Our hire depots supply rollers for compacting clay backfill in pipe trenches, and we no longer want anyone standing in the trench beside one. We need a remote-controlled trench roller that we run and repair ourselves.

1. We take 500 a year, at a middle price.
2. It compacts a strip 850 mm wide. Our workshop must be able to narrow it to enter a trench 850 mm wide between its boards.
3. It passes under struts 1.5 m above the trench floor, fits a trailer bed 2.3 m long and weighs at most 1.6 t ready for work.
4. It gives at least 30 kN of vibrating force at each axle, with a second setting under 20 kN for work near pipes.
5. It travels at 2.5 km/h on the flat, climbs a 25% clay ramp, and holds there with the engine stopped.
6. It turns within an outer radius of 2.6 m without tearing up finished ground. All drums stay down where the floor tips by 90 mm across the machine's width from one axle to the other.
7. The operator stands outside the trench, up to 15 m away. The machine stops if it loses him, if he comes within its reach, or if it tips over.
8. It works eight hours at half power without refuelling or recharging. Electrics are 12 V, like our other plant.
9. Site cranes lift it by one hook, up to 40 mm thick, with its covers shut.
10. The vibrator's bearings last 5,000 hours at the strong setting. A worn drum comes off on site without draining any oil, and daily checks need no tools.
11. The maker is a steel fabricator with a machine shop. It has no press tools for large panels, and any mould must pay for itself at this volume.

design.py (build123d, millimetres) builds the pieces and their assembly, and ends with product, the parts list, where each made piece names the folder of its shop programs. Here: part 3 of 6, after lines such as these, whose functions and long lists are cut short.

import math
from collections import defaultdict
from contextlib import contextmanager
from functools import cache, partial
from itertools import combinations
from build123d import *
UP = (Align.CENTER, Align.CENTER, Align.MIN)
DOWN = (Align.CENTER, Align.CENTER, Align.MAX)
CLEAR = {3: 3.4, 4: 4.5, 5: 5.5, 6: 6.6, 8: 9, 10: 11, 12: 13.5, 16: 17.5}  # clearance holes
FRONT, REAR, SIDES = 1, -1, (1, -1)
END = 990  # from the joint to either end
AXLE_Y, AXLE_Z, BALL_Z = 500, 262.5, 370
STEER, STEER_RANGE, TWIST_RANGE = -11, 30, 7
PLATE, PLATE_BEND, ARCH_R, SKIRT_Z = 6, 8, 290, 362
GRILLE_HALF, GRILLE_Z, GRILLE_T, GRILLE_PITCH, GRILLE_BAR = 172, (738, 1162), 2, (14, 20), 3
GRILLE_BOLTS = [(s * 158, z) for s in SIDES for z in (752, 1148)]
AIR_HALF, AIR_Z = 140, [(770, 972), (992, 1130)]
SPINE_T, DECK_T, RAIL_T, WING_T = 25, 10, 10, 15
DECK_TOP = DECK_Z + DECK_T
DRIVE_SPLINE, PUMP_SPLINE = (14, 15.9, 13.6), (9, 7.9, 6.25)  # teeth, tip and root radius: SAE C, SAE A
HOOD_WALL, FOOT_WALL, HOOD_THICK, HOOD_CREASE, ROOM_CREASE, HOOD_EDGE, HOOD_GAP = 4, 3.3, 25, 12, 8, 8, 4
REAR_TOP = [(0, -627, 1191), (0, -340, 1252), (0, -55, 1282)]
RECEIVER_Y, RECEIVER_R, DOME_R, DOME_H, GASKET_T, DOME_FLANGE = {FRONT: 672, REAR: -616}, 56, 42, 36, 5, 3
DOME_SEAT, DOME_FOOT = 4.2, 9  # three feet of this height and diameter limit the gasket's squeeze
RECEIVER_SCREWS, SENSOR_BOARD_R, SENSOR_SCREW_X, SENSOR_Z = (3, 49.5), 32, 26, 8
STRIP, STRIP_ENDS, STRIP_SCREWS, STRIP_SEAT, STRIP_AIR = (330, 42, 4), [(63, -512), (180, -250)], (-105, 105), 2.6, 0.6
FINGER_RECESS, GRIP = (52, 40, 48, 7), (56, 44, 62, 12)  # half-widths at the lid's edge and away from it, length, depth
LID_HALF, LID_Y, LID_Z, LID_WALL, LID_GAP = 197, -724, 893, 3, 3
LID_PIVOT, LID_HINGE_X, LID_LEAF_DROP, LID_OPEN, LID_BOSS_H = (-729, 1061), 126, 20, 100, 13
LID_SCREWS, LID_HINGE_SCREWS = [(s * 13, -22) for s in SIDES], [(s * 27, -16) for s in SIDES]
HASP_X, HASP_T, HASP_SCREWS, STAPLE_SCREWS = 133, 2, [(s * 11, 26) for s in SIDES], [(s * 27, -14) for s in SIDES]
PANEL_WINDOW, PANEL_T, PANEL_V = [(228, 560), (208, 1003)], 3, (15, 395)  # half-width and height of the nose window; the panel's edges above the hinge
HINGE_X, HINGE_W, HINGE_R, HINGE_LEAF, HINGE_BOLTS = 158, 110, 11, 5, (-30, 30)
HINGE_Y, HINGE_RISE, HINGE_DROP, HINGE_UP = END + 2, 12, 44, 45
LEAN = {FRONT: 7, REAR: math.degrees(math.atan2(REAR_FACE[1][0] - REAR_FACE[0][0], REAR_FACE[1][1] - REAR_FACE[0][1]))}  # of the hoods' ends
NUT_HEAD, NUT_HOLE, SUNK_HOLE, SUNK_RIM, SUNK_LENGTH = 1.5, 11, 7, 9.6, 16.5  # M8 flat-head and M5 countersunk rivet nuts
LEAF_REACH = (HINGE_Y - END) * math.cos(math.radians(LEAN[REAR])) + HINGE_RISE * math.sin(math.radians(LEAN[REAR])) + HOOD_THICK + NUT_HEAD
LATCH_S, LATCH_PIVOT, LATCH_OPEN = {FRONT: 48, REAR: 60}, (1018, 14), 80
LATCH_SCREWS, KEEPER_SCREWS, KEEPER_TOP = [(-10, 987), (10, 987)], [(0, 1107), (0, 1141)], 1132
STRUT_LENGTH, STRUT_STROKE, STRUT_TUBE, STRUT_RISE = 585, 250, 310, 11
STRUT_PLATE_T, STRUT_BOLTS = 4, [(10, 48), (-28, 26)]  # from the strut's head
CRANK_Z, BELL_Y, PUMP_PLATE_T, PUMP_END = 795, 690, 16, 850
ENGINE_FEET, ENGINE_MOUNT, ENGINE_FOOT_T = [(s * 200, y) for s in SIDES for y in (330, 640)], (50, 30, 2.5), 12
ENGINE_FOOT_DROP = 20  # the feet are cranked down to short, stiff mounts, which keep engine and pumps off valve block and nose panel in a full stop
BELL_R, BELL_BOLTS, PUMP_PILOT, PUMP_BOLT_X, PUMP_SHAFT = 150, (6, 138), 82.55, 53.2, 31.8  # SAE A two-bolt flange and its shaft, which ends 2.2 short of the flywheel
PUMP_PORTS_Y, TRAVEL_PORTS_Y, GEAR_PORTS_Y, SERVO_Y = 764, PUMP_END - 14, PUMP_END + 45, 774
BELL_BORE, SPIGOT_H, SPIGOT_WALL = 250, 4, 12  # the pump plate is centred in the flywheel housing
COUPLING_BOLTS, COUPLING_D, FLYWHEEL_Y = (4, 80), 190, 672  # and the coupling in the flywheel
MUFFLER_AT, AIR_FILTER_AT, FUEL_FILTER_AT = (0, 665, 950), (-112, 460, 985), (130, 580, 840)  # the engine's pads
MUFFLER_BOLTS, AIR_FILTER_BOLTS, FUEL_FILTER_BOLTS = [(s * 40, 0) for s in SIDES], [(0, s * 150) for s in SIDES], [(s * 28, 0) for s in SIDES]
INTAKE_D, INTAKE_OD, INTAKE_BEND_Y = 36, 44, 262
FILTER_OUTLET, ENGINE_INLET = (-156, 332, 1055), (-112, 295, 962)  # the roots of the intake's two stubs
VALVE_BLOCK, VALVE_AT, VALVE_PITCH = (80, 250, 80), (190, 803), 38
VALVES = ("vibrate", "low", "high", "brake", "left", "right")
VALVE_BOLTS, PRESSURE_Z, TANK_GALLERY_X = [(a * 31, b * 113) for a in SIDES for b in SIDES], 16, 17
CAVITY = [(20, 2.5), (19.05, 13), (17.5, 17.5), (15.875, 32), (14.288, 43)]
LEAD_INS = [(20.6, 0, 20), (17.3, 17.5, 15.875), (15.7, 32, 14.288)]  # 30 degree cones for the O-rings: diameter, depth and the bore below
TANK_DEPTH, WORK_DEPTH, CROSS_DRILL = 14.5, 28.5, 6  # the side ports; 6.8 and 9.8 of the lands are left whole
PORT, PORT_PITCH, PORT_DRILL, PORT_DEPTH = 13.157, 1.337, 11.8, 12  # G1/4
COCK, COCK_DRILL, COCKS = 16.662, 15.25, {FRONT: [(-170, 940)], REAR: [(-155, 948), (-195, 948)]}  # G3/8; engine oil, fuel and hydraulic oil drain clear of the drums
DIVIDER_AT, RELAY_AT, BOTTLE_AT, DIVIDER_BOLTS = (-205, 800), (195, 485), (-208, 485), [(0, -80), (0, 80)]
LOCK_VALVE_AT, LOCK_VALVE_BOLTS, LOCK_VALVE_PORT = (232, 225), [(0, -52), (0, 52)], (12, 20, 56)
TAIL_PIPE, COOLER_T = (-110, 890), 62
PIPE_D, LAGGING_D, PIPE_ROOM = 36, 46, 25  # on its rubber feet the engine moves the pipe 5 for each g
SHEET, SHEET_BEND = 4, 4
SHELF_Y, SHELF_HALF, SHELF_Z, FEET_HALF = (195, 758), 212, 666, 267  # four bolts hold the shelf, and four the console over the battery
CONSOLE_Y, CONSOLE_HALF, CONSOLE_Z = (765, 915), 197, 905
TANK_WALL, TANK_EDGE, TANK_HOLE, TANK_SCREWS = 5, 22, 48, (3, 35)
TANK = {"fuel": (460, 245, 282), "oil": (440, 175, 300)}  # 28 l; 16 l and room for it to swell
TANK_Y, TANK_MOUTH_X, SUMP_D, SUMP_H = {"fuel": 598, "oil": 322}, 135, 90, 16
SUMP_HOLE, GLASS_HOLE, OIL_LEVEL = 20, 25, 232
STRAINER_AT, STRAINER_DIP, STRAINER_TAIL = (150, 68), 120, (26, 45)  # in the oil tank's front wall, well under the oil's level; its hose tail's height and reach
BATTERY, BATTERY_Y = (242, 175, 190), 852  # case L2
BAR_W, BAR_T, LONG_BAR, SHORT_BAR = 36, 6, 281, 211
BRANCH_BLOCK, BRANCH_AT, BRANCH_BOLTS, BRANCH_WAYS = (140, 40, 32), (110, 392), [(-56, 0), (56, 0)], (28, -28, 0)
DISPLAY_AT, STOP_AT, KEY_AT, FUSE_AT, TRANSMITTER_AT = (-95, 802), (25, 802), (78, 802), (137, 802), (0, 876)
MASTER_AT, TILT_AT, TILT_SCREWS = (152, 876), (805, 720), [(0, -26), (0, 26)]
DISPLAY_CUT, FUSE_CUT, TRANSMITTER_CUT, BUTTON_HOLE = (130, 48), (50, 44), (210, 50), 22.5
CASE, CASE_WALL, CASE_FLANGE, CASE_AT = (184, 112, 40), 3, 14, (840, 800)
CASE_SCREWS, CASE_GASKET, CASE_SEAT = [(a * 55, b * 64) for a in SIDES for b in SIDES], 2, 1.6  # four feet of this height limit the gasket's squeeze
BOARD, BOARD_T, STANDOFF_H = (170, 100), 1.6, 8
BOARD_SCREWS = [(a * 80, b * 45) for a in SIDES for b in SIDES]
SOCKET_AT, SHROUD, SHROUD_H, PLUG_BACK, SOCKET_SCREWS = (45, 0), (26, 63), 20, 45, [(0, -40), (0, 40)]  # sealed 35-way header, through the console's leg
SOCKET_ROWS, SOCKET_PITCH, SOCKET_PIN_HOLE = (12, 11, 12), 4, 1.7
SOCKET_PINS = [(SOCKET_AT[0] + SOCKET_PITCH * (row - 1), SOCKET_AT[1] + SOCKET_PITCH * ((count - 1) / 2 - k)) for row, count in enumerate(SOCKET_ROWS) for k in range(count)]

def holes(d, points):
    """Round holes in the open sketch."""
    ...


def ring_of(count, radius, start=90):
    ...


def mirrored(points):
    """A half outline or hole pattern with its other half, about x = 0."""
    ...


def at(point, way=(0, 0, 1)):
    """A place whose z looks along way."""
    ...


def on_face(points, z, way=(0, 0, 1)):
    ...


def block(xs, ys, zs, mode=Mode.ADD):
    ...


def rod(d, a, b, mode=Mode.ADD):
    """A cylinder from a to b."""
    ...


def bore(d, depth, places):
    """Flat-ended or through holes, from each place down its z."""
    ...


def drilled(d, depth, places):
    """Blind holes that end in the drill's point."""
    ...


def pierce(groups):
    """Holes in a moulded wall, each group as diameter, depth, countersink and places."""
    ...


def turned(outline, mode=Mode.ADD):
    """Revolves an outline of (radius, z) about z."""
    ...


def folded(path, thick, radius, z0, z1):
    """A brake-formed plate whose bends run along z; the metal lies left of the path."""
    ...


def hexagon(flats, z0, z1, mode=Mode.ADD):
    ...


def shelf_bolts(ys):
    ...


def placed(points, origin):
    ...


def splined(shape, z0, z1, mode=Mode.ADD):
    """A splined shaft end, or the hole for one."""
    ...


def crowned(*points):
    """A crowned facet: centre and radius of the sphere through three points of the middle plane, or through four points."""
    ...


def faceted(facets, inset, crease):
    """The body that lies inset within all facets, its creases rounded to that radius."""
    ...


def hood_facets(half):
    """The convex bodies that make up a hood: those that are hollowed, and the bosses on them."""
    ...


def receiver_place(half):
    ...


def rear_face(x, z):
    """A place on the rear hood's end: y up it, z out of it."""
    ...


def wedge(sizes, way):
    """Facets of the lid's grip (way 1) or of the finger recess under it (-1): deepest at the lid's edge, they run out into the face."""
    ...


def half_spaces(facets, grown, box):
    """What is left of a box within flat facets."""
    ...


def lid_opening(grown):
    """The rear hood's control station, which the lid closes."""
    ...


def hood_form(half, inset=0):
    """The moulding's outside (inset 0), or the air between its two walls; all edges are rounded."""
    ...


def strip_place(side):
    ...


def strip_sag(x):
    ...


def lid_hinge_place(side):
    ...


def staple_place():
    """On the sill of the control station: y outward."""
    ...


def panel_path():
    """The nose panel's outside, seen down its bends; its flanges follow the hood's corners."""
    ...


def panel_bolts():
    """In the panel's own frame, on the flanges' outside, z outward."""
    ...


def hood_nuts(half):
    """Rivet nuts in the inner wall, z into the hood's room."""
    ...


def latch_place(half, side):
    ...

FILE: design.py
def hood_screws(half):
    """Where countersunk rivet nuts sit in the outer wall, by what they hold."""
    screws = {"receiver": [receiver_place(half) * Pos(*p) for p in ring_of(*RECEIVER_SCREWS)],
              "keeper": [latch_place(half, s) * Pos(*p) for s in SIDES for p in KEEPER_SCREWS]}
    if half == REAR:
        screws |= {"strip": [strip_place(s) * Pos(x, 0, -strip_sag(x)) for s in SIDES for x in STRIP_SCREWS],
                   "lid hinge": [lid_hinge_place(s) * at((x, LID_Y + LID_GAP - LID_PIVOT[0], z), (0, -1, 0)) for s in SIDES for x, z in LID_HINGE_SCREWS],
                   "staple": [staple_place() * Pos(*p) for p in STAPLE_SCREWS]}
    return screws


def hood_holes(half):
    return [(NUT_HOLE, HOOD_WALL + 3, 0, hood_nuts(half)), (SUNK_HOLE, SUNK_LENGTH + 1, SUNK_RIM, sum(hood_screws(half).values(), [])), (12, 70, 0, [receiver_place(half)])]


def make_hood(half):
    with BuildPart() as hood:
        add(hood_form(half))
        add(hood_form(half, HOOD_WALL), mode=Mode.SUBTRACT)
        pierce(hood_holes(half))
    return hood.part


# ================================================================ What the hoods carry

def make_nose_panel():
    with BuildPart() as panel:
        folded(panel_path(), PANEL_T, PANEL_T, *PANEL_V)
        bore(CLEAR[8], PANEL_T, panel_bolts())
        bore(CLEAR[8], PANEL_T, [at((s * HINGE_X + x, PANEL_T - LEAF_REACH, HINGE_UP), (0, 1, 0)) for s in SIDES for x in HINGE_BOLTS])
    return panel.part


def lid_bosses():
    return [lid_hinge_place(s) * Pos(x, y, -LID_LEAF_DROP) for s in SIDES for x, y in LID_SCREWS]


def hasp_screws():
    return [rear_face(HASP_X, LID_Z) * Pos(*p) for p in HASP_SCREWS]


@cache
def lid_form(inset):
    """The hood's skin with the grip on it."""
    with BuildPart() as form:
        add(faceted(hood_facets(REAR)[0][0], inset, HOOD_CREASE - inset))
        add(half_spaces(wedge(GRIP, 1), -inset, ((-80, 80), (-END, -930), (LID_Z - 20, LID_Z + 75))))
    return form.part


def make_lid(drilled_too=True):
    with BuildPart() as lid:
        add(lid_form(0))
        add(lid_form(LID_WALL), mode=Mode.SUBTRACT)
        add(lid_opening(0), mode=Mode.INTERSECT)
        for s in SIDES:
            block((s * LID_HINGE_X - 34, s * LID_HINGE_X + 34), (LID_PIVOT[0] - 9, LID_Y), (1030, 1080), Mode.SUBTRACT)
        block((HASP_X - 20, HASP_X + 20), (-END, -900), (LID_Z, LID_Z + 5), Mode.SUBTRACT)
        with Locations(*lid_bosses()):
            Cone(5.5, 5.8, LID_BOSS_H / 2, align=UP)
            with Locations((0, 0, LID_BOSS_H / 2)):
                Cone(5.8, 5.5, LID_BOSS_H / 2, align=UP)
        bore(CLEAR[5], LID_BOSS_H, [p * Pos(0, 0, LID_BOSS_H) for p in lid_bosses()])
        if drilled_too:
            bore(CLEAR[5], LID_WALL, hasp_screws())
    return lid.part

def hasp_path():
    """Seen along x, as (outward, up) from the sill's edge: a leg inside the lid and a tab that lies on the staple."""
    lean = math.radians(LEAN[REAR])
    knee = (-HASP_T * math.tan(lean) - (LID_WALL + HASP_T) / math.cos(lean), HASP_T)
    return [(knee[0] - 38 * math.sin(lean), HASP_T + 38 * math.cos(lean)), knee, (24, HASP_T)]


def make_hasp():
    with BuildPart() as hasp:
        folded(hasp_path(), HASP_T, HASP_T, -18, 18)
        bore(8, HASP_T, [at((13, 2 * HASP_T, 0), (0, 1, 0))])
        bore(CLEAR[5], HASP_T, [hasp_place().inverse() * p * Pos(0, 0, -LID_WALL) for p in hasp_screws()])
    return hasp.part


def hasp_place():
    return staple_place() * Location(Plane.YZ)


def make_staple():
    """A padlock goes through staple and hasp."""
    with BuildPart() as staple:
        with BuildSketch() as plan:
            Polygon(*mirrored([(35, -21), (35, -7), (18, -7), (18, 24)]), align=None)
            fillet(plan.vertices(), 3)
            holes(8, [(0, 13)])
            holes(CLEAR[5], STAPLE_SCREWS)
        extrude(amount=HASP_T)
    return staple.part


def make_lid_hinge_fixed():
    back = LID_Y + LID_GAP - LID_PIVOT[0]
    with BuildPart() as leaf:
        block((-33, 33), (back - 2.8, back), (-24, 0))
        for s in SIDES:
            rod(10, (s * 21.2, 0, 0), (s * 33, 0, 0))
            block((s * 21.2, s * 33), (0, back), (-5, 0))
        rod(4, (-33, 0, 0), (33, 0, 0))
        bore(CLEAR[5], 3, [at((x, back, z), (0, 1, 0)) for x, z in LID_HINGE_SCREWS])
    return leaf.part


def make_lid_hinge_moving():
    with BuildPart() as leaf:
        rod(10, (-21, 0, 0), (21, 0, 0))
        block((-21, 21), (-4, 0), (-LID_LEAF_DROP, 0))
        block((-21, 21), (-29, 0), (-LID_LEAF_DROP - 6, -LID_LEAF_DROP))
        with Locations(Rot(LID_OPEN, 0, 0)):
            Box(42, 7, 2, align=(Align.CENTER, Align.MIN, Align.MIN))  # meets the fixed leaf when the lid is open
        rod(4.05, (-21, 0, 0), (21, 0, 0), Mode.SUBTRACT)
        bore(5, 6, on_face(LID_SCREWS, -LID_LEAF_DROP))
    return leaf.part


def over_crown(height):
    """All that lies less than this over the rear hood's top, in a strip's frame."""
    radius = crowned(*REAR_TOP)[1]
    with BuildPart() as ball:
        with Locations(Plane((0, 0, -radius), x_dir=(0, 0, -1), z_dir=(1, 0, 0))):
            Sphere(radius + height)
    return ball.part


def make_strip():
    length, width, thick = STRIP
    with BuildPart() as strip:
        with BuildSketch(Plane.XY.offset(-12)):
            RectangleRounded(length, width, 15)
        extrude(amount=20, taper=3)
        add(over_crown(thick), mode=Mode.INTERSECT)
        add(over_crown(STRIP_AIR), mode=Mode.SUBTRACT)
        for x in STRIP_SCREWS:
            with Locations((x, 0, -strip_sag(x) - 1)):
                Cone(6.5, 7, 3, align=UP)
            bore(11, 4, [Pos(x, 0, STRIP_SEAT - strip_sag(x) + 4)])
            bore(CLEAR[5], 12, [Pos(x, 0, 6)])
        add(over_crown(0), mode=Mode.SUBTRACT)
    return strip.part


def make_receiver_gasket():
    with BuildPart() as gasket:
        with BuildSketch():
            Circle(RECEIVER_R + 2)
            holes(2 * (DOME_R - 3), [(0, 0)])
            holes(DOME_FOOT + 0.5, ring_of(*RECEIVER_SCREWS))
        extrude(amount=GASKET_T)
    return gasket.part


def dome_cap(inset):
    radius = (DOME_R ** 2 + DOME_H ** 2) / (2 * DOME_H)
    with Locations(Plane((0, 0, DOME_H - radius), x_dir=(0, 0, -1), z_dir=(1, 0, 0))):
        Sphere(radius - inset)
    split(bisect_by=Plane.XY, keep=Keep.TOP)


def make_dome():
    """Amber, and clear to infrared; the sensor board hangs on two bosses inside."""
    with BuildPart() as dome:
        dome_cap(0)
        Cone(RECEIVER_R, RECEIVER_R - 0.2, DOME_FLANGE, align=UP)
        with BuildPart(mode=Mode.SUBTRACT):
            dome_cap(DOME_FLANGE)
            with Locations(*[(s * SENSOR_SCREW_X, 0, SENSOR_Z) for s in SIDES]):
                Cone(2.8, 3.2, DOME_H, align=UP, mode=Mode.SUBTRACT)
        bore(2.4, 9, on_face([(s * SENSOR_SCREW_X, 0) for s in SIDES], SENSOR_Z, (0, 0, -1)))
        with Locations(*ring_of(*RECEIVER_SCREWS)):
            Cone(DOME_FOOT / 2 - 0.1, DOME_FOOT / 2, DOME_SEAT, align=DOWN)
            Cone(CLEAR[5] / 2 + 0.06, CLEAR[5] / 2, DOME_SEAT, align=DOWN, mode=Mode.SUBTRACT)
        bore(CLEAR[5], DOME_FLANGE, on_face(ring_of(*RECEIVER_SCREWS), DOME_FLANGE))
    return dome.part


def make_sensor_board():
    with BuildPart() as board:
        with BuildSketch():
            Circle(SENSOR_BOARD_R)
            holes(3.2, [(s * SENSOR_SCREW_X, 0) for s in SIDES])
        extrude(amount=BOARD_T)
    return board.part


KNUCKLE = HINGE_W / 10  # half of each of the five knuckles
HINGE_TAPS = [at((x, END - PLATE - HINGE_Y, -HINGE_DROP), (0, 1, 0)) for x in HINGE_BOLTS]


def make_hinge_fixed():
    face = END - PLATE - HINGE_Y
    with BuildPart() as leaf:
        block((-44, 44), (face - HINGE_LEAF, face), (-HINGE_DROP - 14, -HINGE_R - 3))
        for s in SIDES:
            for a, b in ((0, KNUCKLE - 0.3), (3 * KNUCKLE + 0.3, HINGE_W / 2)):
                rod(2 * HINGE_R, (s * a, 0, 0), (s * b, 0, 0))
                block((s * a, s * min(b, 44)), (face - HINGE_LEAF, face), (-HINGE_R - 3, 0))
        rod(10, (-HINGE_W / 2, 0, 0), (HINGE_W / 2, 0, 0))
        for x in HINGE_BOLTS:
            rod(20, (x, face, -HINGE_DROP), (x, face - 12, -HINGE_DROP))
        bore(10, 12, HINGE_TAPS)
    return leaf.part


def make_hinge_moving():
    with BuildPart() as leaf:
        for s in SIDES:
            rod(2 * HINGE_R, (s * KNUCKLE, 0, 0), (3 * s * KNUCKLE, 0, 0))
            block((s * KNUCKLE, 3 * s * KNUCKLE), (-LEAF_REACH, 0), (0, HINGE_LEAF))
        block((-44, 44), (-LEAF_REACH - HINGE_LEAF, -LEAF_REACH), (0, HINGE_UP + 13))
        rod(10.1, (-HINGE_W / 2, 0, 0), (HINGE_W / 2, 0, 0), Mode.SUBTRACT)
        bore(CLEAR[8], HINGE_LEAF, [at((x, -LEAF_REACH, HINGE_UP), (0, 1, 0)) for x in HINGE_BOLTS])
    return leaf.part


def make_latch_base():
    y, z = LATCH_PIVOT
    with BuildPart() as base:
        block((-18, 18), (y - 42, y + 10), (0, 3))
        for s in SIDES:
            block((s * 13.3, s * 18), (y - 16, y + 10), (0, 29))
        rod(6, (-18, y, z), (18, y, z))
        with Locations(Pos(0, y, z) * Rot(LATCH_OPEN, 0, 0) * Pos(0, 9, 6)):
            Box(36, 5, 4, align=(Align.CENTER, Align.MIN, Align.MIN))  # the open strap lies on this bar
        bore(CLEAR[5], 3, on_face(LATCH_SCREWS, 3))
    return base.part


def make_latch_strap():
    y, z = LATCH_PIVOT
    with BuildPart() as strap:
        rod(12, (-13, y, z), (13, y, z))
        block((-13, 13), (y, KEEPER_TOP + 20), (z - 6, z + 6))
        block((-13, 13), (KEEPER_TOP + 6, KEEPER_TOP + 20), (z, z + 14))
        block((-13, 13), (y + 50, y + 58), (z, z + 10))
        block((-6.5, 6.5), (KEEPER_TOP - 18, KEEPER_TOP - 0.5), (0, 30), Mode.SUBTRACT)  # stretched over the keeper
        rod(6.2, (-13, y, z), (13, y, z), Mode.SUBTRACT)
    return strap.part


def make_latch_keeper():
    with BuildPart() as keeper:
        block((-12, 12), (KEEPER_TOP - 33, KEEPER_TOP + 17), (0, 3))
        block((-12, 12), (KEEPER_TOP - 16, KEEPER_TOP), (0, LATCH_PIVOT[1] - 6))
        block((-6, 6), (KEEPER_TOP - 16, KEEPER_TOP), (0, LATCH_PIVOT[1] + 6))
        bore(CLEAR[5], 3, on_face(KEEPER_SCREWS, 3))
    return keeper.part


def make_strut_plate():
    """Spreads the strut's push over three rivet nuts"""
    with BuildPart() as plate:
        with BuildSketch():
            Polygon((0, 0), *STRUT_BOLTS, align=None)
            offset(amount=13)
            holes(CLEAR[8], [(0, 0), *STRUT_BOLTS])
        extrude(amount=STRUT_PLATE_T)
    return plate.part


def make_ball_stud(rise, length):
    """Its ball is at the origin, its M8 thread that far below."""
    with BuildPart() as stud:
        Sphere(5)
        rod(5, (0, 0, 0), (0, 0, -8))
        hexagon(13, -rise, -7.5)
        rod(8, (0, 0, -rise), (0, 0, -rise - length))
    return stud.part


def ball_socket():
    """Its rod points to +x."""
    Cylinder(8, 13.6)
    block((0, 18), (-6, 6), (-6, 6))
    Sphere(5.05, mode=Mode.SUBTRACT)
    Cylinder(4, 8, align=DOWN, mode=Mode.SUBTRACT)


def make_strut_tube():
    with BuildPart() as tube:
        ball_socket()
        rod(18, (16, 0, 0), (STRUT_TUBE, 0, 0))
        rod(15, (20, 0, 0), (STRUT_TUBE - 20, 0, 0), Mode.SUBTRACT)
        rod(8.1, (20, 0, 0), (STRUT_TUBE, 0, 0), Mode.SUBTRACT)
    return tube.part


def make_strut_rod():
    reach = STRUT_LENGTH - STRUT_TUBE + 20  # to the piston, which ends the stroke
    with BuildPart() as ram:
        ball_socket()
        rod(8, (16, 0, 0), (reach, 0, 0))
        rod(14.9, (reach, 0, 0), (reach + 12, 0, 0))
    return ram.part


# ================================================================ Engine bay

CRANK = Location(Plane(origin=(0, 0, CRANK_Z), x_dir=(1, 0, 0), z_dir=(0, 1, 0)))  # z runs forward along the crankshaft
FOOT_Z = DECK_TOP + ENGINE_MOUNT[1]
ARM_Z = FOOT_Z + ENGINE_FOOT_DROP
ENGINE_FOOT = [((110, 130), (ARM_Z, 730)), ((110, 185), (ARM_Z, ARM_Z + ENGINE_FOOT_T)),
               ((175, 185), (FOOT_Z, ARM_Z)), ((175, 226), (FOOT_Z, FOOT_Z + ENGINE_FOOT_T))]  # leg, arm, crank and pad, each by its x and z
FUEL_FILTER = Location(Plane(origin=FUEL_FILTER_AT, x_dir=(0, 1, 0), z_dir=(1, 0, 0)))
ENGINE_TAPS = [*[(10, 22, CRANK * Pos(*p, BELL_Y)) for p in ring_of(*BELL_BOLTS)], *[(8, 18, Pos(MUFFLER_AT) * Pos(*p)) for p in MUFFLER_BOLTS],
               *[(8, 18, Pos(AIR_FILTER_AT) * Pos(*p)) for p in AIR_FILTER_BOLTS], *[(8, 18, FUEL_FILTER * Pos(*p)) for p in FUEL_FILTER_BOLTS]]
PUMP_BOLTS = [(s * PUMP_BOLT_X, 0) for s in SIDES]
PUMP_FACE = BELL_Y + PUMP_PLATE_T
PUMP_TAPS = [(10, 20, Pos(*p, PUMP_END)) for p in PUMP_BOLTS]
FLYWHEEL_TAPS = [(8, 18, Pos(*p, FLYWHEEL_Y)) for p in ring_of(*COUPLING_BOLTS)]


def rounded_block(xs, ys, zs, radius):
    with BuildSketch(Plane.XY.offset(zs[0])) as plan:
        with Locations((sum(xs) / 2, sum(ys) / 2)):
            RectangleRounded(xs[1] - xs[0], ys[1] - ys[0], radius)
    extrude(plan.sketch, amount=zs[1] - zs[0])


def intake_stub(root):
    """It points toward the joint."""
    x, y, z = root
    rod(INTAKE_D, root, (x, y - 25, z))
    rod(INTAKE_D - 5, (x, y + 4, z), (x, y - 25, z), Mode.SUBTRACT)


def make_engine():
    with BuildPart() as engine:
        rounded_block((-105, 105), (300, 620), (618, 700), 25)  # sump
        rounded_block((-130, 130), (262, 640), (700, 870), 15)  # crankcase
        rounded_block((-82, 82), (275, 640), (870, 1040), 12)  # cylinders and head
        rounded_block((-58, 58), (295, 620), (1040, 1092), 25)  # rocker cover
        rod(44, (0, 350, 1092), (0, 350, 1110))  # oil filler
        block((-142, -82), (295, 625), (940, AIR_FILTER_AT[2]))  # intake manifold
        block((82, 110), (330, 590), (995, 1035))  # exhaust manifold
        rod(52, (120, 330, 1020), (120, 622, 1020))
        rounded_block((-190, -130), (310, 460), (790, 915), 10)  # injection pump with its stop and speed solenoids
        rod(42, (-170, 460, 890), (-170, 545, 890))
        rod(118, (165, 262, 915), (165, 400, 915))  # alternator
        block((82, 130), (290, 370), (870, 915))
        rod(84, (-165, 490, 760), (-165, 640, 760))  # starter
        rod(76, (130, 440, 760), (215, 440, 760))  # oil filter
        rod(40, (0, 235, 1000), (0, 275, 1000))  # water outlet
        rod(18, (30, 255, 925), (30, 275, 925))  # coolant temperature sender
        rod(24, (130, 515, 735), (160, 515, 735))  # oil pressure switch
        rod(20, (-60, 620, 630), (-60, 636, 630))  # oil drain
        intake_stub(ENGINE_INLET)
        for x, y in ENGINE_FEET:
            for xs, zs in ENGINE_FOOT:
                block([math.copysign(out, x) for out in xs], (y - 26, y + 26), zs)
        rod(2 * BELL_R, (0, 625, CRANK_Z), (0, BELL_Y, CRANK_Z))
        block((-60, 60), (640, BELL_Y), (CRANK_Z, MUFFLER_AT[2]))
        bore(BELL_BORE, 50, [CRANK * Pos(0, 0, BELL_Y)])
        bore(50.1, 500, [CRANK * Pos(0, 0, BELL_Y)])
        bore(CLEAR[10], ENGINE_FOOT_T, on_face(ENGINE_FEET, FOOT_Z + ENGINE_FOOT_T))
        for d, depth, place in ENGINE_TAPS:
            bore(d, depth, [place])
    return engine.part


def make_crankshaft():
    """With the belt pulley and the flywheel."""
    with BuildPart() as crank:
        turned([(0, 236), (58, 236), (52, 248), (58, 261.8), (25, 261.8), (25, 640.2), (120, 640.2), (120, FLYWHEEL_Y + 4), (0, FLYWHEEL_Y + 4)])
        bore(COUPLING_D, 4, [Pos(0, 0, FLYWHEEL_Y + 4)])
        for d, depth, place in FLYWHEEL_TAPS:
            bore(d, depth, [place])
    return crank.part


def make_coupling():
    with BuildPart() as coupling:
        turned([(0, FLYWHEEL_Y), (COUPLING_D / 2 - 0.02, FLYWHEEL_Y, 0.5), (COUPLING_D / 2 - 0.02, FLYWHEEL_Y + 6), (28, FLYWHEEL_Y + 6), (26, FLYWHEEL_Y + 25), (0, FLYWHEEL_Y + 25)])
        bore(CLEAR[8], 6, on_face(ring_of(*COUPLING_BOLTS), FLYWHEEL_Y + 6))
        splined(PUMP_SPLINE, FLYWHEEL_Y, FLYWHEEL_Y + 25, Mode.SUBTRACT)
    return coupling.part


SPIGOT_R = BELL_BORE / 2 - 0.025
PUMP_PLATE = [(PUMP_PILOT / 2, 0), (SPIGOT_R - SPIGOT_WALL, 0), (SPIGOT_R - SPIGOT_WALL, -SPIGOT_H, 0.5), (SPIGOT_R, -SPIGOT_H, 1), (SPIGOT_R, 0), (BELL_R, 0),
              (BELL_R, PUMP_PLATE_T), (PUMP_PILOT / 2, PUMP_PLATE_T, 0.5)]  # its bore is the SAE A pilot


def make_pump_plate():
    with BuildPart() as plate:
        turned(PUMP_PLATE)
        bore(CLEAR[10], PUMP_PLATE_T, on_face(ring_of(*BELL_BOLTS), PUMP_PLATE_T))
        bore(10, PUMP_PLATE_T, on_face(PUMP_BOLTS, PUMP_PLATE_T))
    return plate.part


def pump_flange(z):
    with BuildSketch(Plane.XY.offset(z)) as flange:
        SlotOverall(2 * PUMP_BOLT_X + 26, 34)
        Circle(47)
        holes(CLEAR[10], PUMP_BOLTS)
    extrude(flange.sketch, amount=13)
    rod(PUMP_PILOT - 0.05, (0, 0, z - 6), (0, 0, z))


def make_travel_pump():
    with BuildPart() as pump:
        pump_flange(PUMP_FACE)
        rounded_block((-40, 40), (-62, 62), (PUMP_FACE + 13, PUMP_END - 28), 12)
        rounded_block((-68, 68), (-62, 62), (PUMP_END - 28, PUMP_END), 12)
        rod(44, (-75, -82, SERVO_Y), (75, -82, SERVO_Y))  # servo, with a solenoid at each end
        for s in SIDES:
            rod(24, (-40, s * 25, TRAVEL_PORTS_Y), (-80, s * 25, TRAVEL_PORTS_Y))
        rod(28, (0, 50, SERVO_Y), (0, 76, SERVO_Y))  # charge pump's inlet
        rod(18, (-54, 45, PUMP_PORTS_Y), (54, 45, PUMP_PORTS_Y))  # a case port at the left, the charge pressure's tap at the right
        rod(27, (30, -35, PUMP_PORTS_Y), (54, -35, PUMP_PORTS_Y))  # case drain
        rod(20.1, (0, 0, PUMP_FACE - 6), (0, 0, PUMP_FACE + 98), Mode.SUBTRACT)
        rod(66.1, (0, 0, PUMP_FACE + 33), (0, 0, PUMP_FACE + 98), Mode.SUBTRACT)
        bore(PUMP_PILOT, 7, [Pos(0, 0, PUMP_END)])
        for d, depth, place in PUMP_TAPS:
            bore(d, depth, [place])
    return pump.part


def make_pump_shaft():
    with BuildPart() as shaft:
        turned([(r, PUMP_FACE + z) for r, z in ((0, -8), (10, -8), (10, 33.1), (33, 33.1), (33, 97.9), (0, 97.9))])
        splined(PUMP_SPLINE, PUMP_FACE - PUMP_SHAFT, PUMP_FACE - 8)
    return shaft.part


def make_gear_pump():
    with BuildPart() as pump:
        pump_flange(PUMP_END)
        rounded_block((-40, 40), (-36, 64), (PUMP_END + 13, PUMP_END + 76), 20)
        rod(26, (22, 40, GEAR_PORTS_Y), (22, 76, GEAR_PORTS_Y))  # outlet
        rod(36, (-18, 40, GEAR_PORTS_Y), (-18, 76, GEAR_PORTS_Y))  # inlet
        rod(18, (30, 40, GEAR_PORTS_Y), (56, 40, GEAR_PORTS_Y))  # priority outlet
        rod(12, (30, -20, GEAR_PORTS_Y), (50, -20, GEAR_PORTS_Y))  # load signal
    return pump.part


def make_muffler():
    x, y, z = MUFFLER_AT
    with BuildPart() as muffler:
        block((-56, 56), (y - 14, 770), (z, z + 5))
        block((-56, 56), (740, 770), (z, 1000))
        rod(124, (-160, 755, 1020), (160, 755, 1020))
        rod(42, (120, 622, 1020), (120, 755, 1020))
        with BuildLine() as way:
            FilletPolyline((TAIL_PIPE[0], 780, 1010), (*TAIL_PIPE, 920), (*TAIL_PIPE, 530), radius=60)
        with BuildSketch(Plane(origin=way.line @ 0, z_dir=way.line % 0)):
            Circle(LAGGING_D / 2)
        sweep(path=way.line)
        rod(PIPE_D, (*TAIL_PIPE, 530), (*TAIL_PIPE, 505))
        rod(PIPE_D - 3, (*TAIL_PIPE, 505), (*TAIL_PIPE, 800), Mode.SUBTRACT)
        bore(CLEAR[8], 5, on_face(placed(MUFFLER_BOLTS, (x, y)), z + 5))
    return muffler.part


def make_air_filter():
    x, y, z = Vector(FILTER_OUTLET) - Vector(AIR_FILTER_AT)
    with BuildPart() as cleaner:
        block((-22, 22), (-166, 166), (0, 5))
        block((-22, 0), (-90, 90), (0, 40))
        rod(124, (x, y, z), (x, -y, z))
        rod(44, (x, 90, z), (x, 90, 146))  # inlet
        intake_stub((x, y, z))
        bore(CLEAR[8], 5, on_face(AIR_FILTER_BOLTS, 5))
    return cleaner.part


INTAKE_ENDS = [at((x, y - 2, z), (0, 1, 0)) for x, y, z in (FILTER_OUTLET, ENGINE_INLET)]


def make_intake_hose():
    ends = [place.position for place in INTAKE_ENDS]
    a, b = (Vector(end.X, INTAKE_BEND_Y, end.Z) for end in ends)
    with BuildPart() as hose:
        with BuildLine() as way:
            Line(ends[0], a)
            TangentArc(a, b, tangent=(0, -1, 0))
            Line(b, ends[1])
        with BuildSketch(Plane(INTAKE_ENDS[0])):
            Circle(INTAKE_OD / 2)
            Circle(INTAKE_D / 2, mode=Mode.SUBTRACT)
        sweep(path=way.line)
    return hose.part


def make_hose_clip():
    r = INTAKE_OD / 2
    with BuildPart() as clip:
        Cylinder(r + 0.7, 9, align=UP)
        rod(8, (r + 3.5, -9, 4.5), (r + 3.5, 12, 4.5))
        Hole(r)
    return clip.part


def make_fuel_filter():
    with BuildPart() as fuel:
        block((-42, 42), (-14, 14), (0, 5))
        block((-13, 13), (-30, 8), (0, 60))
        rod(70, (0, -20, 48), (0, -135, 48))
        bore(CLEAR[8], 5, on_face(FUEL_FILTER_BOLTS, 5))
    return fuel.part


def make_cooler():
    """Water and oil cores in one frame; z points away from the bulkhead."""
    with BuildPart() as cooler:
        block((-GRILLE_HALF, GRILLE_HALF), GRILLE_Z, (0, COOLER_T))
        for zs in AIR_Z:
            block((-AIR_HALF, AIR_HALF), zs, (0, 6), Mode.SUBTRACT)
        rod(40, (0, GRILLE_Z[1], 36), (0, GRILLE_Z[1] + 16, 36))  # filler cap
        rod(310, (0, FAN_Z, COOLER_T), (0, FAN_Z, COOLER_T + 44))
        rod(294, (0, FAN_Z, COOLER_T), (0, FAN_Z, COOLER_T + 38), Mode.SUBTRACT)
        with BuildSketch(Plane.XY.offset(COOLER_T + 38)):
            with Locations((0, FAN_Z)):
                Circle(147)
                Rectangle(300, 14, mode=Mode.SUBTRACT)
                Rectangle(14, 300, mode=Mode.SUBTRACT)
        extrude(amount=6, mode=Mode.SUBTRACT)
        rod(96, (0, FAN_Z, COOLER_T + 38), (0, FAN_Z, COOLER_T + 72))  # fan motor
        rod(10, (0, FAN_Z, COOLER_T), (0, FAN_Z, COOLER_T + 38))
        for d, depth, place in COOLER_TAPS:
            bore(d, depth, [place])
    return cooler.part


FAN_Z = sum(GRILLE_Z) / 2
COOLER_TAPS = [(8, 16, place) for place in on_face(GRILLE_BOLTS, 0, (0, 0, -1))]


def make_fan():
    with BuildPart() as fan:
        Cylinder(45, 37.4, align=UP)
        with Locations(*[Rot(0, 0, 360 * k / 7) * Pos(92, 0, 19) * Rot(28, 0, 0) for k in range(7)]):
            Box(100, 56, 2.5)
        Hole(5.05)
    return fan.part


VALVE_Y = {name: (k - (len(VALVES) - 1) / 2) * VALVE_PITCH for k, name in enumerate(VALVES)}
VALVE_SEATS = on_face([(0, y) for y in VALVE_Y.values()], VALVE_BLOCK[2])
TANK_Z, WORK_Z = VALVE_BLOCK[2] - TANK_DEPTH, VALVE_BLOCK[2] - WORK_DEPTH
PRESSURE_ENDS, TANK_ENDS = ([at((x, s * VALVE_BLOCK[1] / 2, z), (0, s, 0)) for s in SIDES] for x, z in ((0, PRESSURE_Z), (TANK_GALLERY_X, TANK_Z)))
PRESSURE_DEPTHS = (VALVE_BLOCK[1] / 2 - VALVE_Y["left"], VALVE_BLOCK[1] / 2 + VALVE_Y["high"])  # steering from one end, vibration from the other
BRAKE_PORT = Plane((VALVE_BLOCK[0] / 2, VALVE_Y["brake"], WORK_Z), x_dir=(0, 0, 1), z_dir=(1, 0, 0)).location  # on the far side, under the tank gallery
WORK_PORTS = {name: at((-VALVE_BLOCK[0] / 2, y, WORK_Z), (-1, 0, 0)) for name, y in VALVE_Y.items() if name != "brake"}
BRAKE_DRAIN = at((-VALVE_BLOCK[0] / 2, VALVE_Y["brake"], TANK_Z), (-1, 0, 0))
SUPPLY_PORTS = {name: at((-VALVE_BLOCK[0] / 2, y, z), (-1, 0, 0))
                for name, y, z in (("steering", 2 * VALVE_PITCH, PRESSURE_Z), ("brake", VALVE_Y["brake"], PRESSURE_Z), ("tank", -VALVE_PITCH, TANK_Z))}
SUPPLY_DEPTHS = {name: VALVE_BLOCK[0] / 2 + TANK_GALLERY_X * (name == "tank") for name in SUPPLY_PORTS}
SIDE_PORTS = [*SUPPLY_PORTS.values(), *WORK_PORTS.values(), BRAKE_DRAIN]
TANK_CROSSINGS = [at((VALVE_BLOCK[0] / 2, VALVE_Y[name], TANK_Z), (1, 0, 0)) for name in WORK_PORTS]  # plugged; each joins a cavity to the tank gallery beside it
CROSS_HOLES = [*WORK_PORTS.values(), *TANK_CROSSINGS, BRAKE_PORT, BRAKE_DRAIN]


def make_valve_block():
    """Each cartridge joins its work port to the tank, or with current to the pressure below it.

    The gear pump feeds the work port of "vibrate", so it runs unloaded until that valve passes it on to "low" and "high".
    The brake valve is shut off from the tank gallery and has a drain of its own, so that the return's pressure can't ease the brakes.
    """
    width, length, height = VALVE_BLOCK
    with BuildPart() as manifold:
        Box(*VALVE_BLOCK, align=UP)
        for d, depth in CAVITY:
            bore(d, depth, VALVE_SEATS)
        for d, depth, below in LEAD_INS:
            with Locations(*[seat * Pos(0, 0, -depth) for seat in VALVE_SEATS]):
                Cone(below / 2, d / 2, (d - below) / 2 / math.tan(math.radians(30)), align=DOWN, mode=Mode.SUBTRACT)
        drilled(10, height - PRESSURE_Z, VALVE_SEATS)
        for end, depth in zip(PRESSURE_ENDS, PRESSURE_DEPTHS):
            drilled(PORT_DRILL, depth, [end])
        bore(PORT_DRILL, length, TANK_ENDS[:1])
        for name, place in SUPPLY_PORTS.items():
            drilled(9, SUPPLY_DEPTHS[name], [place])
        bore(CROSS_DRILL, width / 2, CROSS_HOLES)
        drilled(PORT_DRILL, PORT_DEPTH + 5, [*SIDE_PORTS, *TANK_CROSSINGS, BRAKE_PORT])
        bore(PORT, PORT_DEPTH, [*PRESSURE_ENDS, *TANK_ENDS, *SIDE_PORTS, *TANK_CROSSINGS, BRAKE_PORT])
        bore(CLEAR[8], height, on_face(VALVE_BOLTS, height))
    return manifold.part


def make_cartridge():
    """Its O-rings lie on the two collars, between the waists that the side ports open into."""
    neck, upper, lower = CAVITY[1][0] / 2, CAVITY[3][0] / 2 - 0.04, CAVITY[4][0] / 2 - 0.04
    with BuildPart() as valve:
        turned([(0, -41), (lower, -41, 0.5), (lower, -35), (6, -35), (6, -25), (upper, -25), (upper, -19.5), (6.5, -19.5), (6.5, -10), (neck, -10), (neck, 0), (0, 0)])
        hexagon(22, 0, 8)
        rod(35, (0, 0, 10), (0, 0, 52))
        rod(13, (0, 0, 8), (0, 0, 60))
        block((-34, -12), (-8, 8), (32, 48))  # keyed plug
    return valve.part


def make_adaptor(passage):
    """G1/4 to 24 degree cone, M16 x 1.5."""
    with BuildPart() as adaptor:
        turned([(0, -10), (PORT / 2, -10, 0.8), (PORT / 2, 0), (8, 0), (8, 18, 0.8), (0, 18)])
        hexagon(19, 0, 8)
        Hole(passage / 2)
    return adaptor.part


BANJO_OUTLET = at((0, 0, 17), (1, 0, 0))


def make_banjo():
    """A hollow G1/4 screw through a ring with a 24 degree cone, which points to +x."""
    with BuildPart() as banjo:
        turned([(0, -10), (PORT / 2, -10, 0.8), (PORT / 2, 0), (9.5, 0), (9.5, 6), (11, 7), (11, 25, 1), (0, 25)])
        hexagon(19, 25, 31)
        rod(16, BANJO_OUTLET.position, BANJO_OUTLET.position + (24, 0, 0))
        rod(7, (0, 0, -10), BANJO_OUTLET.position + (0, 0, 4), Mode.SUBTRACT)
        rod(6, BANJO_OUTLET.position, BANJO_OUTLET.position + (24, 0, 0), Mode.SUBTRACT)
    return banjo.part


def make_flow_divider():
    with BuildPart() as divider:
        rounded_block((-40, 40), (-95, 95), (0, 10), 10)
        rounded_block((-40, 40), (-62, 62), (10, 76), 8)
        with Locations((0, 0, 76)), GridLocations(26, 28, 3, 4):
            Cylinder(9, 16, align=UP)
        bore(CLEAR[8], 10, on_face(DIVIDER_BOLTS, 10))
    return divider.part


def make_lock_valve():
    x, y, top = LOCK_VALVE_PORT
    with BuildPart() as valve:
        rounded_block((-18, 18), (-65, 65), (0, 10), 10)
        rounded_block((-25, 25), (-36, 36), (0, top - 16), 4)
        with Locations((0, 0, top - 16)), GridLocations(2 * x, 2 * y, 2, 2):
            Cylinder(9, 16, align=UP)
        rod(12, (0, 0, top - 16), (0, 0, top))  # load signal
        bore(CLEAR[8], 10, on_face(LOCK_VALVE_BOLTS, 10))
    return valve.part


def make_relay_box():
    with BuildPart() as box:
        rounded_block((-18, 18), (-95, 95), (0, 10), 10)
        rounded_block((-32, 32), (-62, 62), (0, 60), 8)
        bore(CLEAR[8], 10, on_face(DIVIDER_BOLTS, 10))
    return box.part


BOTTLE_CAP = (0, -36, 126)


def make_expansion_bottle():
    with BuildPart() as bottle:
        rounded_block((-18, 18), (-95, 95), (0, 10), 10)
        rounded_block((-32, 32), (-62, 62), (0, 106), 14)
        rod(36, (*BOTTLE_CAP[:2], 106), BOTTLE_CAP)
        bore(CLEAR[8], 10, on_face(DIVIDER_BOLTS, 10))
    return bottle.part


def make_plug():
    with BuildPart() as plug:
        turned([(0, -10), (PORT / 2, -10, 0.8), (PORT / 2, 0), (9.5, 0), (9.5, 5, 0.5), (0, 5)])
        hexagon(6, -2, 5, Mode.SUBTRACT)
    return plug.part


def make_drain_cock():
    """It hangs under a deck; its hose tail stands up through it."""
    with BuildPart() as cock:
        turned([(0, -26), (5.5, -26, 1), (5.5, -DECK_T), (COCK / 2, -DECK_T, 0.8), (COCK / 2, 0), (9, 0), (9, 42, 1), (0, 42)])
        hexagon(22, 0, 32)
        rod(8, (0, 0, 16), (0, -18, 16))
        block((-4, 4), (-22, -16), (4, 28))
        Hole(4.5)
    return cock.part


# ================================================================ Rear bay

def hat_path(half_width, top):
    return mirrored([(FEET_HALF, DECK_TOP + SHEET), (half_width, DECK_TOP + SHEET), (half_width, top)])


def hat(half_width, top, ys):
    """A bent bridge on two feet, drawn as it stands on the deck; the bends run along z, which is the machine's y."""
    folded(hat_path(half_width, top), SHEET, SHEET_BEND, -ys[1], -ys[0])
    bore(CLEAR[8], SHEET, [at((x, DECK_TOP + SHEET, -y), (0, 1, 0)) for x, y in shelf_bolts(ys)])


HAT = Location(Plane.XZ)


def on_hat(points, top):
    return [HAT.inverse() * Pos(*p, top) for p in points]


def bar_length(kind):
    return LONG_BAR if kind == "fuel" else SHORT_BAR


def tank_rods(kind):
    return [(0, TANK_Y[kind] + s * bar_length(kind) / 2) for s in SIDES]


def make_shelf():
    """The tanks stand on it and the hoses run under it."""
    with BuildPart() as shelf:
        hat(SHELF_HALF, SHELF_Z, SHELF_Y)
        bore(NUT_HOLE, SHEET, on_hat([p for kind in TANK for p in tank_rods(kind)], SHELF_Z))
        bore(SUMP_D + 8, SHEET, on_hat([(-TANK_MOUTH_X, y) for y in TANK_Y.values()], SHELF_Z))
    return shelf.part


CASE_PLACE = Location(Plane(origin=(-CONSOLE_HALF, *CASE_AT), x_dir=(0, 0, 1), z_dir=(-1, 0, 0)))  # on the console's leg
SOCKET_PLACE = CASE_PLACE * Pos(*SOCKET_AT)
TILT_PLACE = Location(Plane(origin=(CONSOLE_HALF - SHEET, *TILT_AT), x_dir=(0, 0, 1), z_dir=(-1, 0, 0)))  # inside the other leg
CONSOLE_TAPS = [(4, CASE_PLACE, CASE_SCREWS), (3, CASE_PLACE, BOARD_SCREWS), (4, TILT_PLACE, TILT_SCREWS)]
CONSOLE_WINDOWS = [(DISPLAY_AT, DISPLAY_CUT), (FUSE_AT, FUSE_CUT), (TRANSMITTER_AT, TRANSMITTER_CUT)]


def make_console():
    with BuildPart() as console:
        hat(CONSOLE_HALF, CONSOLE_Z, CONSOLE_Y)
        bore(BUTTON_HOLE, SHEET, on_hat([STOP_AT, KEY_AT, MASTER_AT], CONSOLE_Z))
        for centre, size in CONSOLE_WINDOWS:
            with BuildSketch(Plane(on_hat([centre], CONSOLE_Z)[0])):
                RectangleRounded(*size, 4)
            extrude(amount=-SHEET, mode=Mode.SUBTRACT)
        with BuildSketch(Plane(HAT.inverse() * SOCKET_PLACE)):
            RectangleRounded(SHROUD[0] + 2, SHROUD[1] + 1, 5)
        extrude(amount=-SHEET, mode=Mode.SUBTRACT)
        for d, place, points in (*CONSOLE_TAPS, (CLEAR[4], SOCKET_PLACE, SOCKET_SCREWS)):
            bore(d, SHEET, [HAT.inverse() * place * Pos(*p) for p in points])
    return console.part


def tank_form(kind, inset=0):
    """The sump collects water and dirt over the drain, and keeps the tank in its place on the shelf."""
    with BuildPart() as form:
        with Locations((0, 0, inset)):
            Box(*[size - 2 * inset for size in TANK[kind]], align=UP)
        fillet(form.edges(), TANK_EDGE - inset)
        rod(SUMP_D - 2 * inset, (-TANK_MOUTH_X, 0, inset - SUMP_H), (-TANK_MOUTH_X, 0, inset))
        fillet(form.edges().filter_by(lambda edge: edge.is_closed).sort_by(Axis.Z)[-1], 3 + inset)
        fillet(form.edges().sort_by(Axis.Z)[0], 10 - inset)
    return form.part


STRAINER_PLACE = Location(Plane.XZ.offset(TANK["oil"][1] / 2)) * Pos(*STRAINER_AT) * Rot(0, 0, -90)
STRAINER_OUTLET = at((0, -STRAINER_TAIL[1], STRAINER_TAIL[0]), (0, -1, 0))


def tank_mouths(kind):
    return [Pos(s * TANK_MOUTH_X, 0, TANK[kind][2]) for s in SIDES] + [STRAINER_PLACE] * (kind == "oil")


def tank_nuts(kind):
    return [mouth * Pos(*p) for mouth in tank_mouths(kind) for p in ring_of(*TANK_SCREWS)]


SUMP_OUTLET = Pos(-TANK_MOUTH_X, 0, -SUMP_H) * Rot(180, 0, 0)
GLASS_PLACE = at((TANK["oil"][0] / 2, 0, OIL_LEVEL), (1, 0, 0))

def tank_holes(kind):
    groups = [(TANK_HOLE, 0, tank_mouths(kind)), (SUNK_HOLE, SUNK_RIM, tank_nuts(kind)), (SUMP_HOLE, 0, [SUMP_OUTLET]), *[(GLASS_HOLE, 0, [GLASS_PLACE])] * (kind == "oil")]
    return [(d, TANK_WALL + 3, sink, places) for d, sink, places in groups]


def make_tank(kind):
    with BuildPart() as tank:
        add(tank_form(kind))
        add(tank_form(kind, TANK_WALL), mode=Mode.SUBTRACT)
        pierce(tank_holes(kind))
    return tank.part


def make_tank_top(cap_d, cap_h, dip_d, dip):
    """A filler, suction unit or filter on a three-screw flange."""
    with BuildPart() as unit:
        turned([(0, -dip), (dip_d / 2, -dip), (dip_d / 2, -10), (TANK_HOLE / 2 - 0.3, -10), (TANK_HOLE / 2 - 0.3, 0), (42, 0), (42, 4), (cap_d / 2, 4), (cap_d / 2, cap_h, 4), (0, cap_h)])
        bore(CLEAR[5], 4, on_face(ring_of(*TANK_SCREWS), 4))
    return unit.part


def make_suction_strainer():
    height, dip = STRAINER_TAIL[0], STRAINER_DIP
    with BuildPart() as strainer:
        turned([(0, -dip), (22, -dip, 2), (22, -10), (TANK_HOLE / 2 - 0.3, -10), (TANK_HOLE / 2 - 0.3, 0), (42, 0), (42, 4), (17, 4), (17, height + 17, 3), (0, height + 17)])
        rod(26, (0, 0, height), STRAINER_OUTLET.position)
        rod(26, (0, 0, 3 - dip), (0, 0, height + 13), Mode.SUBTRACT)
        bore(22, STRAINER_TAIL[1], [STRAINER_OUTLET])
        bore(12, 44, [at((22, 0, -z), (1, 0, 0)) for z in range(24, dip - 10, 16)])
        bore(CLEAR[5], 4, on_face(ring_of(*TANK_SCREWS), 4))
    return strainer.part


def make_sump_elbow():
    with BuildPart() as elbow:
        turned([(0, -TANK_WALL - 1), (SUMP_HOLE / 2, -TANK_WALL - 1, 0.5), (SUMP_HOLE / 2, 0), (14, 0), (14, 3), (7, 3), (7, 22, 2), (0, 22)])
        rod(11, (0, 0, 14), (-26, 0, 14))
        rod(8, (0, 0, -TANK_WALL - 1), (0, 0, 18), Mode.SUBTRACT)
        rod(7.5, (0, 0, 14), (-26, 0, 14), Mode.SUBTRACT)
    return elbow.part


def make_level_glass():
    with BuildPart() as glass:
        turned([(0, -9), (GLASS_HOLE / 2, -9, 1), (GLASS_HOLE / 2, 0), (16, 0), (16, 4, 1.5), (0, 4)])
    return glass.part


def make_hold_down(length):
    with BuildPart() as bar:
        with BuildSketch():
            SlotOverall(length + BAR_W - 6, BAR_W - 6)
            holes(CLEAR[8], [(s * length / 2, 0) for s in SIDES])
        extrude(amount=BAR_T)
    return bar.part


POLES = [(s * 95, -55, BATTERY[2]) for s in SIDES]


def pole(mode=Mode.ADD):
    Cone(9.7, 8.8, 20, align=DOWN, mode=mode)


def make_battery():
    with BuildPart() as battery:
        Box(*BATTERY, align=UP)
        fillet(battery.edges().filter_by(Axis.Z), 6)
        with Locations(*POLES):
            Box(52, 66, 40, mode=Mode.SUBTRACT)
            pole()
    return battery.part


def make_pole_fuse():
    with BuildPart() as fuse:
        rounded_block((-15, 15), (-15, 15), (-17, 3), 5)
        rounded_block((-12, 12), (-12, 12), (3, 22), 3)
        rod(8, (0, 0, 22), (0, 0, 32))
        pole(Mode.SUBTRACT)
    return fuse.part


def make_battery_frame():
    with BuildPart() as frame:
        with BuildSketch():
            RectangleRounded(BATTERY[0] + 25, BATTERY[1] + 25, 10)
            RectangleRounded(BATTERY[0] + 0.6, BATTERY[1] + 0.6, 5, mode=Mode.SUBTRACT)
        extrude(amount=BAR_T)
    return frame.part


BRANCH_IN = on_face([(x, 0) for x in BRANCH_WAYS], BRANCH_BLOCK[2])
BRANCH_OUT = [at((x, s * BRANCH_BLOCK[1] / 2, 12), (0, s, 0)) for s in SIDES for x in BRANCH_WAYS]


def make_branch_block():
    """Three tees, which share the travel lines and the brake line between the rear motors."""
    _, width, height = BRANCH_BLOCK
    with BuildPart() as tees:
        Box(*BRANCH_BLOCK, align=UP)
        bore(PORT_DRILL, width / 2, BRANCH_OUT)
        drilled(PORT_DRILL, height - 12, BRANCH_IN)
        bore(PORT, PORT_DEPTH, BRANCH_IN + BRANCH_OUT)
        bore(CLEAR[8], height, on_face(BRANCH_BOLTS, height))
    return tees.part


def make_panel_unit(cut, rim, height, depth):
    """Snaps into its window of the console."""
    with BuildPart() as unit:
        rounded_block((-cut[0] / 2 - rim, cut[0] / 2 + rim), (-cut[1] / 2 - rim, cut[1] / 2 + rim), (0, height), 6)
        rounded_block((0.2 - cut[0] / 2, cut[0] / 2 - 0.2), (0.2 - cut[1] / 2, cut[1] / 2 - 0.2), (-depth, 0), 4)
        for s in SIDES:
            with Locations((s * (cut[0] / 2 - 0.7), 0, -SHEET - 0.1)):
                Box(2.4, 12, 3, align=DOWN)
    return unit.part


def make_panel_switch(knob_d, knob_h):
    """For a 22.5 hole."""
    with BuildPart() as switch:
        turned([(0, -42), (10, -42), (10, -14), (11, -14), (11, 0), (14.5, 0), (14.5, 8), (knob_d / 2, 12), (knob_d / 2, knob_h, 3), (0, knob_h)])
    return switch.part


MASTER_POLES, MASTER_DEPTH = (-11, 11), 50


def make_master_switch():
    """It comes up through a 22.5 hole."""
    with BuildPart() as switch:
        rounded_block((-22, 22), (-22, 22), (-40, -SHEET), 8)
        turned([(0, -SHEET), (11, -SHEET), (11, 10, 0.8), (0, 10)])
        block((-10, 10), (-3, 3), (10, 36))  # key
        for y in MASTER_POLES:
            rod(10, (0, y, -40), (0, y, -MASTER_DEPTH))
    return switch.part


def make_tilt_switch():
    with BuildPart() as switch:
        rounded_block((-8, 8), (-33, 33), (0, 5), 6)
        rounded_block((-20, 20), (-19, 19), (0, 24), 6)
        bore(CLEAR[4], 5, on_face(TILT_SCREWS, 5))
    return switch.part


def make_transmitter():
    (length, width), top = TRANSMITTER_CUT, 26
    with BuildPart() as box:
        rounded_block((0.5 - length / 2, length / 2 - 0.5), (0.5 - width / 2, width / 2 - 0.5), (-45, 0), 5)
        rounded_block((-length / 2 - 8, length / 2 + 8), (-width / 2 - 7, width / 2 + 7), (0, top), 12)
        for s in SIDES:
            rod(26, (s * 68, 0, top), (s * 68, 0, top + 10))  # joysticks
            rod(11, (s * 68, 0, top), (s * 68, 0, top + 36))
            rod(12, (s * 18, 0, top), (s * 18, 0, top + 12))
    return box.part


def make_controller_case():
    length, width, height = CASE
    with BuildPart() as case:
        with BuildSketch():
            RectangleRounded(length, width, 10)
        extrude(amount=height, taper=1.5)
        fillet(case.edges().group_by(Axis.Z)[-1], 5)
        with BuildSketch():
            RectangleRounded(length + 4, width + 2 * CASE_FLANGE + 2, 10)
        extrude(amount=CASE_WALL)
        with BuildSketch():
            RectangleRounded(length - 2 * CASE_WALL, width - 2 * CASE_WALL, 10 - CASE_WALL)
        extrude(amount=height - CASE_WALL, taper=1.5, mode=Mode.SUBTRACT)
        fillet(case.edges().filter_by_position(Axis.Z, height - CASE_WALL - 0.01, height - CASE_WALL + 0.01), 2)
        with Locations(*CASE_SCREWS):
            Cone(4.4, 4.5, CASE_SEAT, align=DOWN)
        bore(CLEAR[4], CASE_WALL + CASE_SEAT, on_face(CASE_SCREWS, CASE_WALL))
    return case.part


def make_case_gasket():
    length, width, _ = CASE
    with BuildPart() as gasket:
        with BuildSketch():
            RectangleRounded(length + 4, width + 4, 12)
            RectangleRounded(length - 2 * CASE_WALL, width - 2 * CASE_WALL, 10 - CASE_WALL, mode=Mode.SUBTRACT)
        extrude(amount=CASE_GASKET)
    return gasket.part


def make_controller_board():
    with BuildPart() as board:
        with BuildSketch():
            Rectangle(*BOARD)
            holes(3.2, BOARD_SCREWS)
            holes(SOCKET_PIN_HOLE, SOCKET_PINS)
        extrude(amount=BOARD_T)
    return board.part


def shroud(grown, zs, mode=Mode.ADD):
    with BuildSketch(Plane.XY.offset(zs[0])) as section:
        RectangleRounded(SHROUD[0] + 2 * grown, SHROUD[1] + 2 * grown, 5 + grown)
    extrude(section.sketch, amount=zs[1] - zs[0], mode=mode)


SOCKET_TAPS = [(4, 7, place) for place in on_face(SOCKET_SCREWS, 0, (0, 0, -1))]


def make_controller_socket():
    """Its gasketed flange lies between the console's leg and the board."""
    with BuildPart() as socket:
        rounded_block((-17, 17), (-45, 45), (0, STANDOFF_H), 6)
        shroud(0, (-SHROUD_H, 0))
        shroud(-2, (-SHROUD_H, -SHEET), Mode.SUBTRACT)
        for s in SIDES:
            block((s * SHROUD[0] / 2, s * (SHROUD[0] / 2 + 0.7)), (-5, 5), (-14, -11))  # catches
        for d, depth, place in SOCKET_TAPS:
            bore(d, depth, [place])
    return socket.part


def make_controller_plug():
    with BuildPart() as plug:
        shroud(2, (-PLUG_BACK, -8))
        shroud(0.1, (-SHROUD_H, -8), Mode.SUBTRACT)
        block((-20, 20), (-5.2, 5.2), (-15, -10.9), Mode.SUBTRACT)
    return plug.part


def make_standoff():
    with BuildPart() as standoff:
        turned([(0, 0), (3.245, 0, 0.44), (3.245, STANDOFF_H, 0.44), (1.5, STANDOFF_H), (1.5, STANDOFF_H - 6), (0, STANDOFF_H - 6)])
        with BuildSketch():
            RegularPolygon(2.75, 6, major_radius=False, rotation=30)
        extrude(amount=STANDOFF_H, mode=Mode.INTERSECT)
        turned([(0, -6), (1.5, -6, 0.3), (1.5, -0.75), (1.175, -0.75), (1.175, 0), (0, 0)])
    return standoff.part


# ================================================================ Where each piece goes, in the order of assembly
# All threads get medium thread locker, which also seals those that open into a hub or an exciter, and
#   the faces of the exciter housings get flange sealant; neither is listed

PLACES, BODIES, JOINS, ORDER = defaultdict(list), {"rear": []}, [], [[]]
JOINTS, DRIVES, STOPS, LOOPS, COUPLES, WHEELS = [], [], [], [], [], []
NAME = {FRONT: "Front", REAR: "Rear"}
BODY = {FRONT: "front", REAR: "rear"}
ON = {FRONT: Rot(0, 0, STEER), REAR: Rot(0, 0, 180)}  # the frames, with y away from the joint
UNDER_HOOD = {FRONT: Rot(0, 0, STEER), REAR: Location()}
X, Y, Z = (1, 0, 0), (0, 1, 0), (0, 0, 1)


def point(frame, p=(0, 0, 0)):
    return [round(v, 3) for v in (frame * Pos(*p)).position]


def heading(frame, way=Z):
    return [round(v, 5) for v in (frame * Pos(*way)).position - frame.position]


def hand(half, side):
    return "right" if half * side > 0 else "left"


def enter(name, body, place):
    PLACES[name].append(place)
    BODIES.setdefault(body, []).append(f"{name}-{len(PLACES[name])}")
    return BODIES[body][-1]


def bring(copies, frame, *moves):
    """A step of the order; the moves lead out from the place, in that frame."""
    path = [heading(frame, move) for move in moves]
    way = {"path": path} if len(path) > 1 else {"from": heading(frame, Vector(moves[0]).normalized()), "travel": Vector(moves[0]).length}
    ORDER[-1].append({"put": copies, **way})


def put(name, body, places, *moves, **joins):
    """Copies that come in by these moves of their own frames; joins such as weld=[...] name what each is joined to."""
    copies, steps = [], defaultdict(list)
    for place in places:
        copies.append(enter(name, body, place))
        steps[str([heading(place, move) for move in moves]).replace("-0.0,", "0.0,").replace("-0.0]", "0.0]")].append((copies[-1], place))
        JOINS.extend([copies[-1], other, how] for how, others in joins.items() for other in others)
    for step in steps.values():
        bring([copy for copy, _ in step], step[0][1], *moves)
    return copies


def screw(name, body, frame, places, travel=60):
    """Bolts, nuts and the like, which come down their own axes."""
    return put(name, body, [frame * place for place in places], (0, 0, travel))


def unit(pieces, frame, *moves):
    """The parts of one bought unit, each as (name, body, place in that frame)."""
    copies = [enter(name, body, frame * place) for name, body, place in pieces]
    bring(copies, frame, *moves)
    return copies


@contextmanager
def aside(name, frame, *moves):
    """What is put meanwhile is built up aside, and comes in as one."""
    ORDER.append([])
    yield
    steps = ORDER.pop()
    ORDER[-1].append({"group": name, "steps": steps})
    bring(["@" + name], frame, *moves)


def joint(name, kind, on, frame, axis=Z, moves=None, **more):
    JOINTS.append({"name": name, "type": kind, "on": on, "moves": moves or name, "at": point(frame), "axis": heading(frame, axis), **more})


def stop(name, value, *between):
    STOPS.append({"joint": name, "at": value, "between": list(between)})


def drive(name, by, rated, peak, speed, **more):
    DRIVES.append({"joint": name, "by": list(by), "rated": rated, "peak": peak, "speed": speed, **more})


def wheel_frame(half, side):
    return ON[half] * Plane(origin=(0, AXLE_Y, AXLE_Z), x_dir=(0, side, 0), z_dir=(side, 0, 0)).location


def along(a, b, up=Z):
    """A frame at a whose x points to b."""
    way = (Vector(b) - Vector(a)).normalized()
    return Plane(origin=a, x_dir=way, z_dir=way.cross(Vector(up)).cross(way)).location


def across_spine(side, y):
    """For a plate that stands out from the spine, its near face that far from the joint."""
    return Plane(origin=(side * SPINE_T / 2, y + WING_T * (1 + side) / 2, 0), x_dir=(side, 0, 0), z_dir=(0, -side, 0)).location
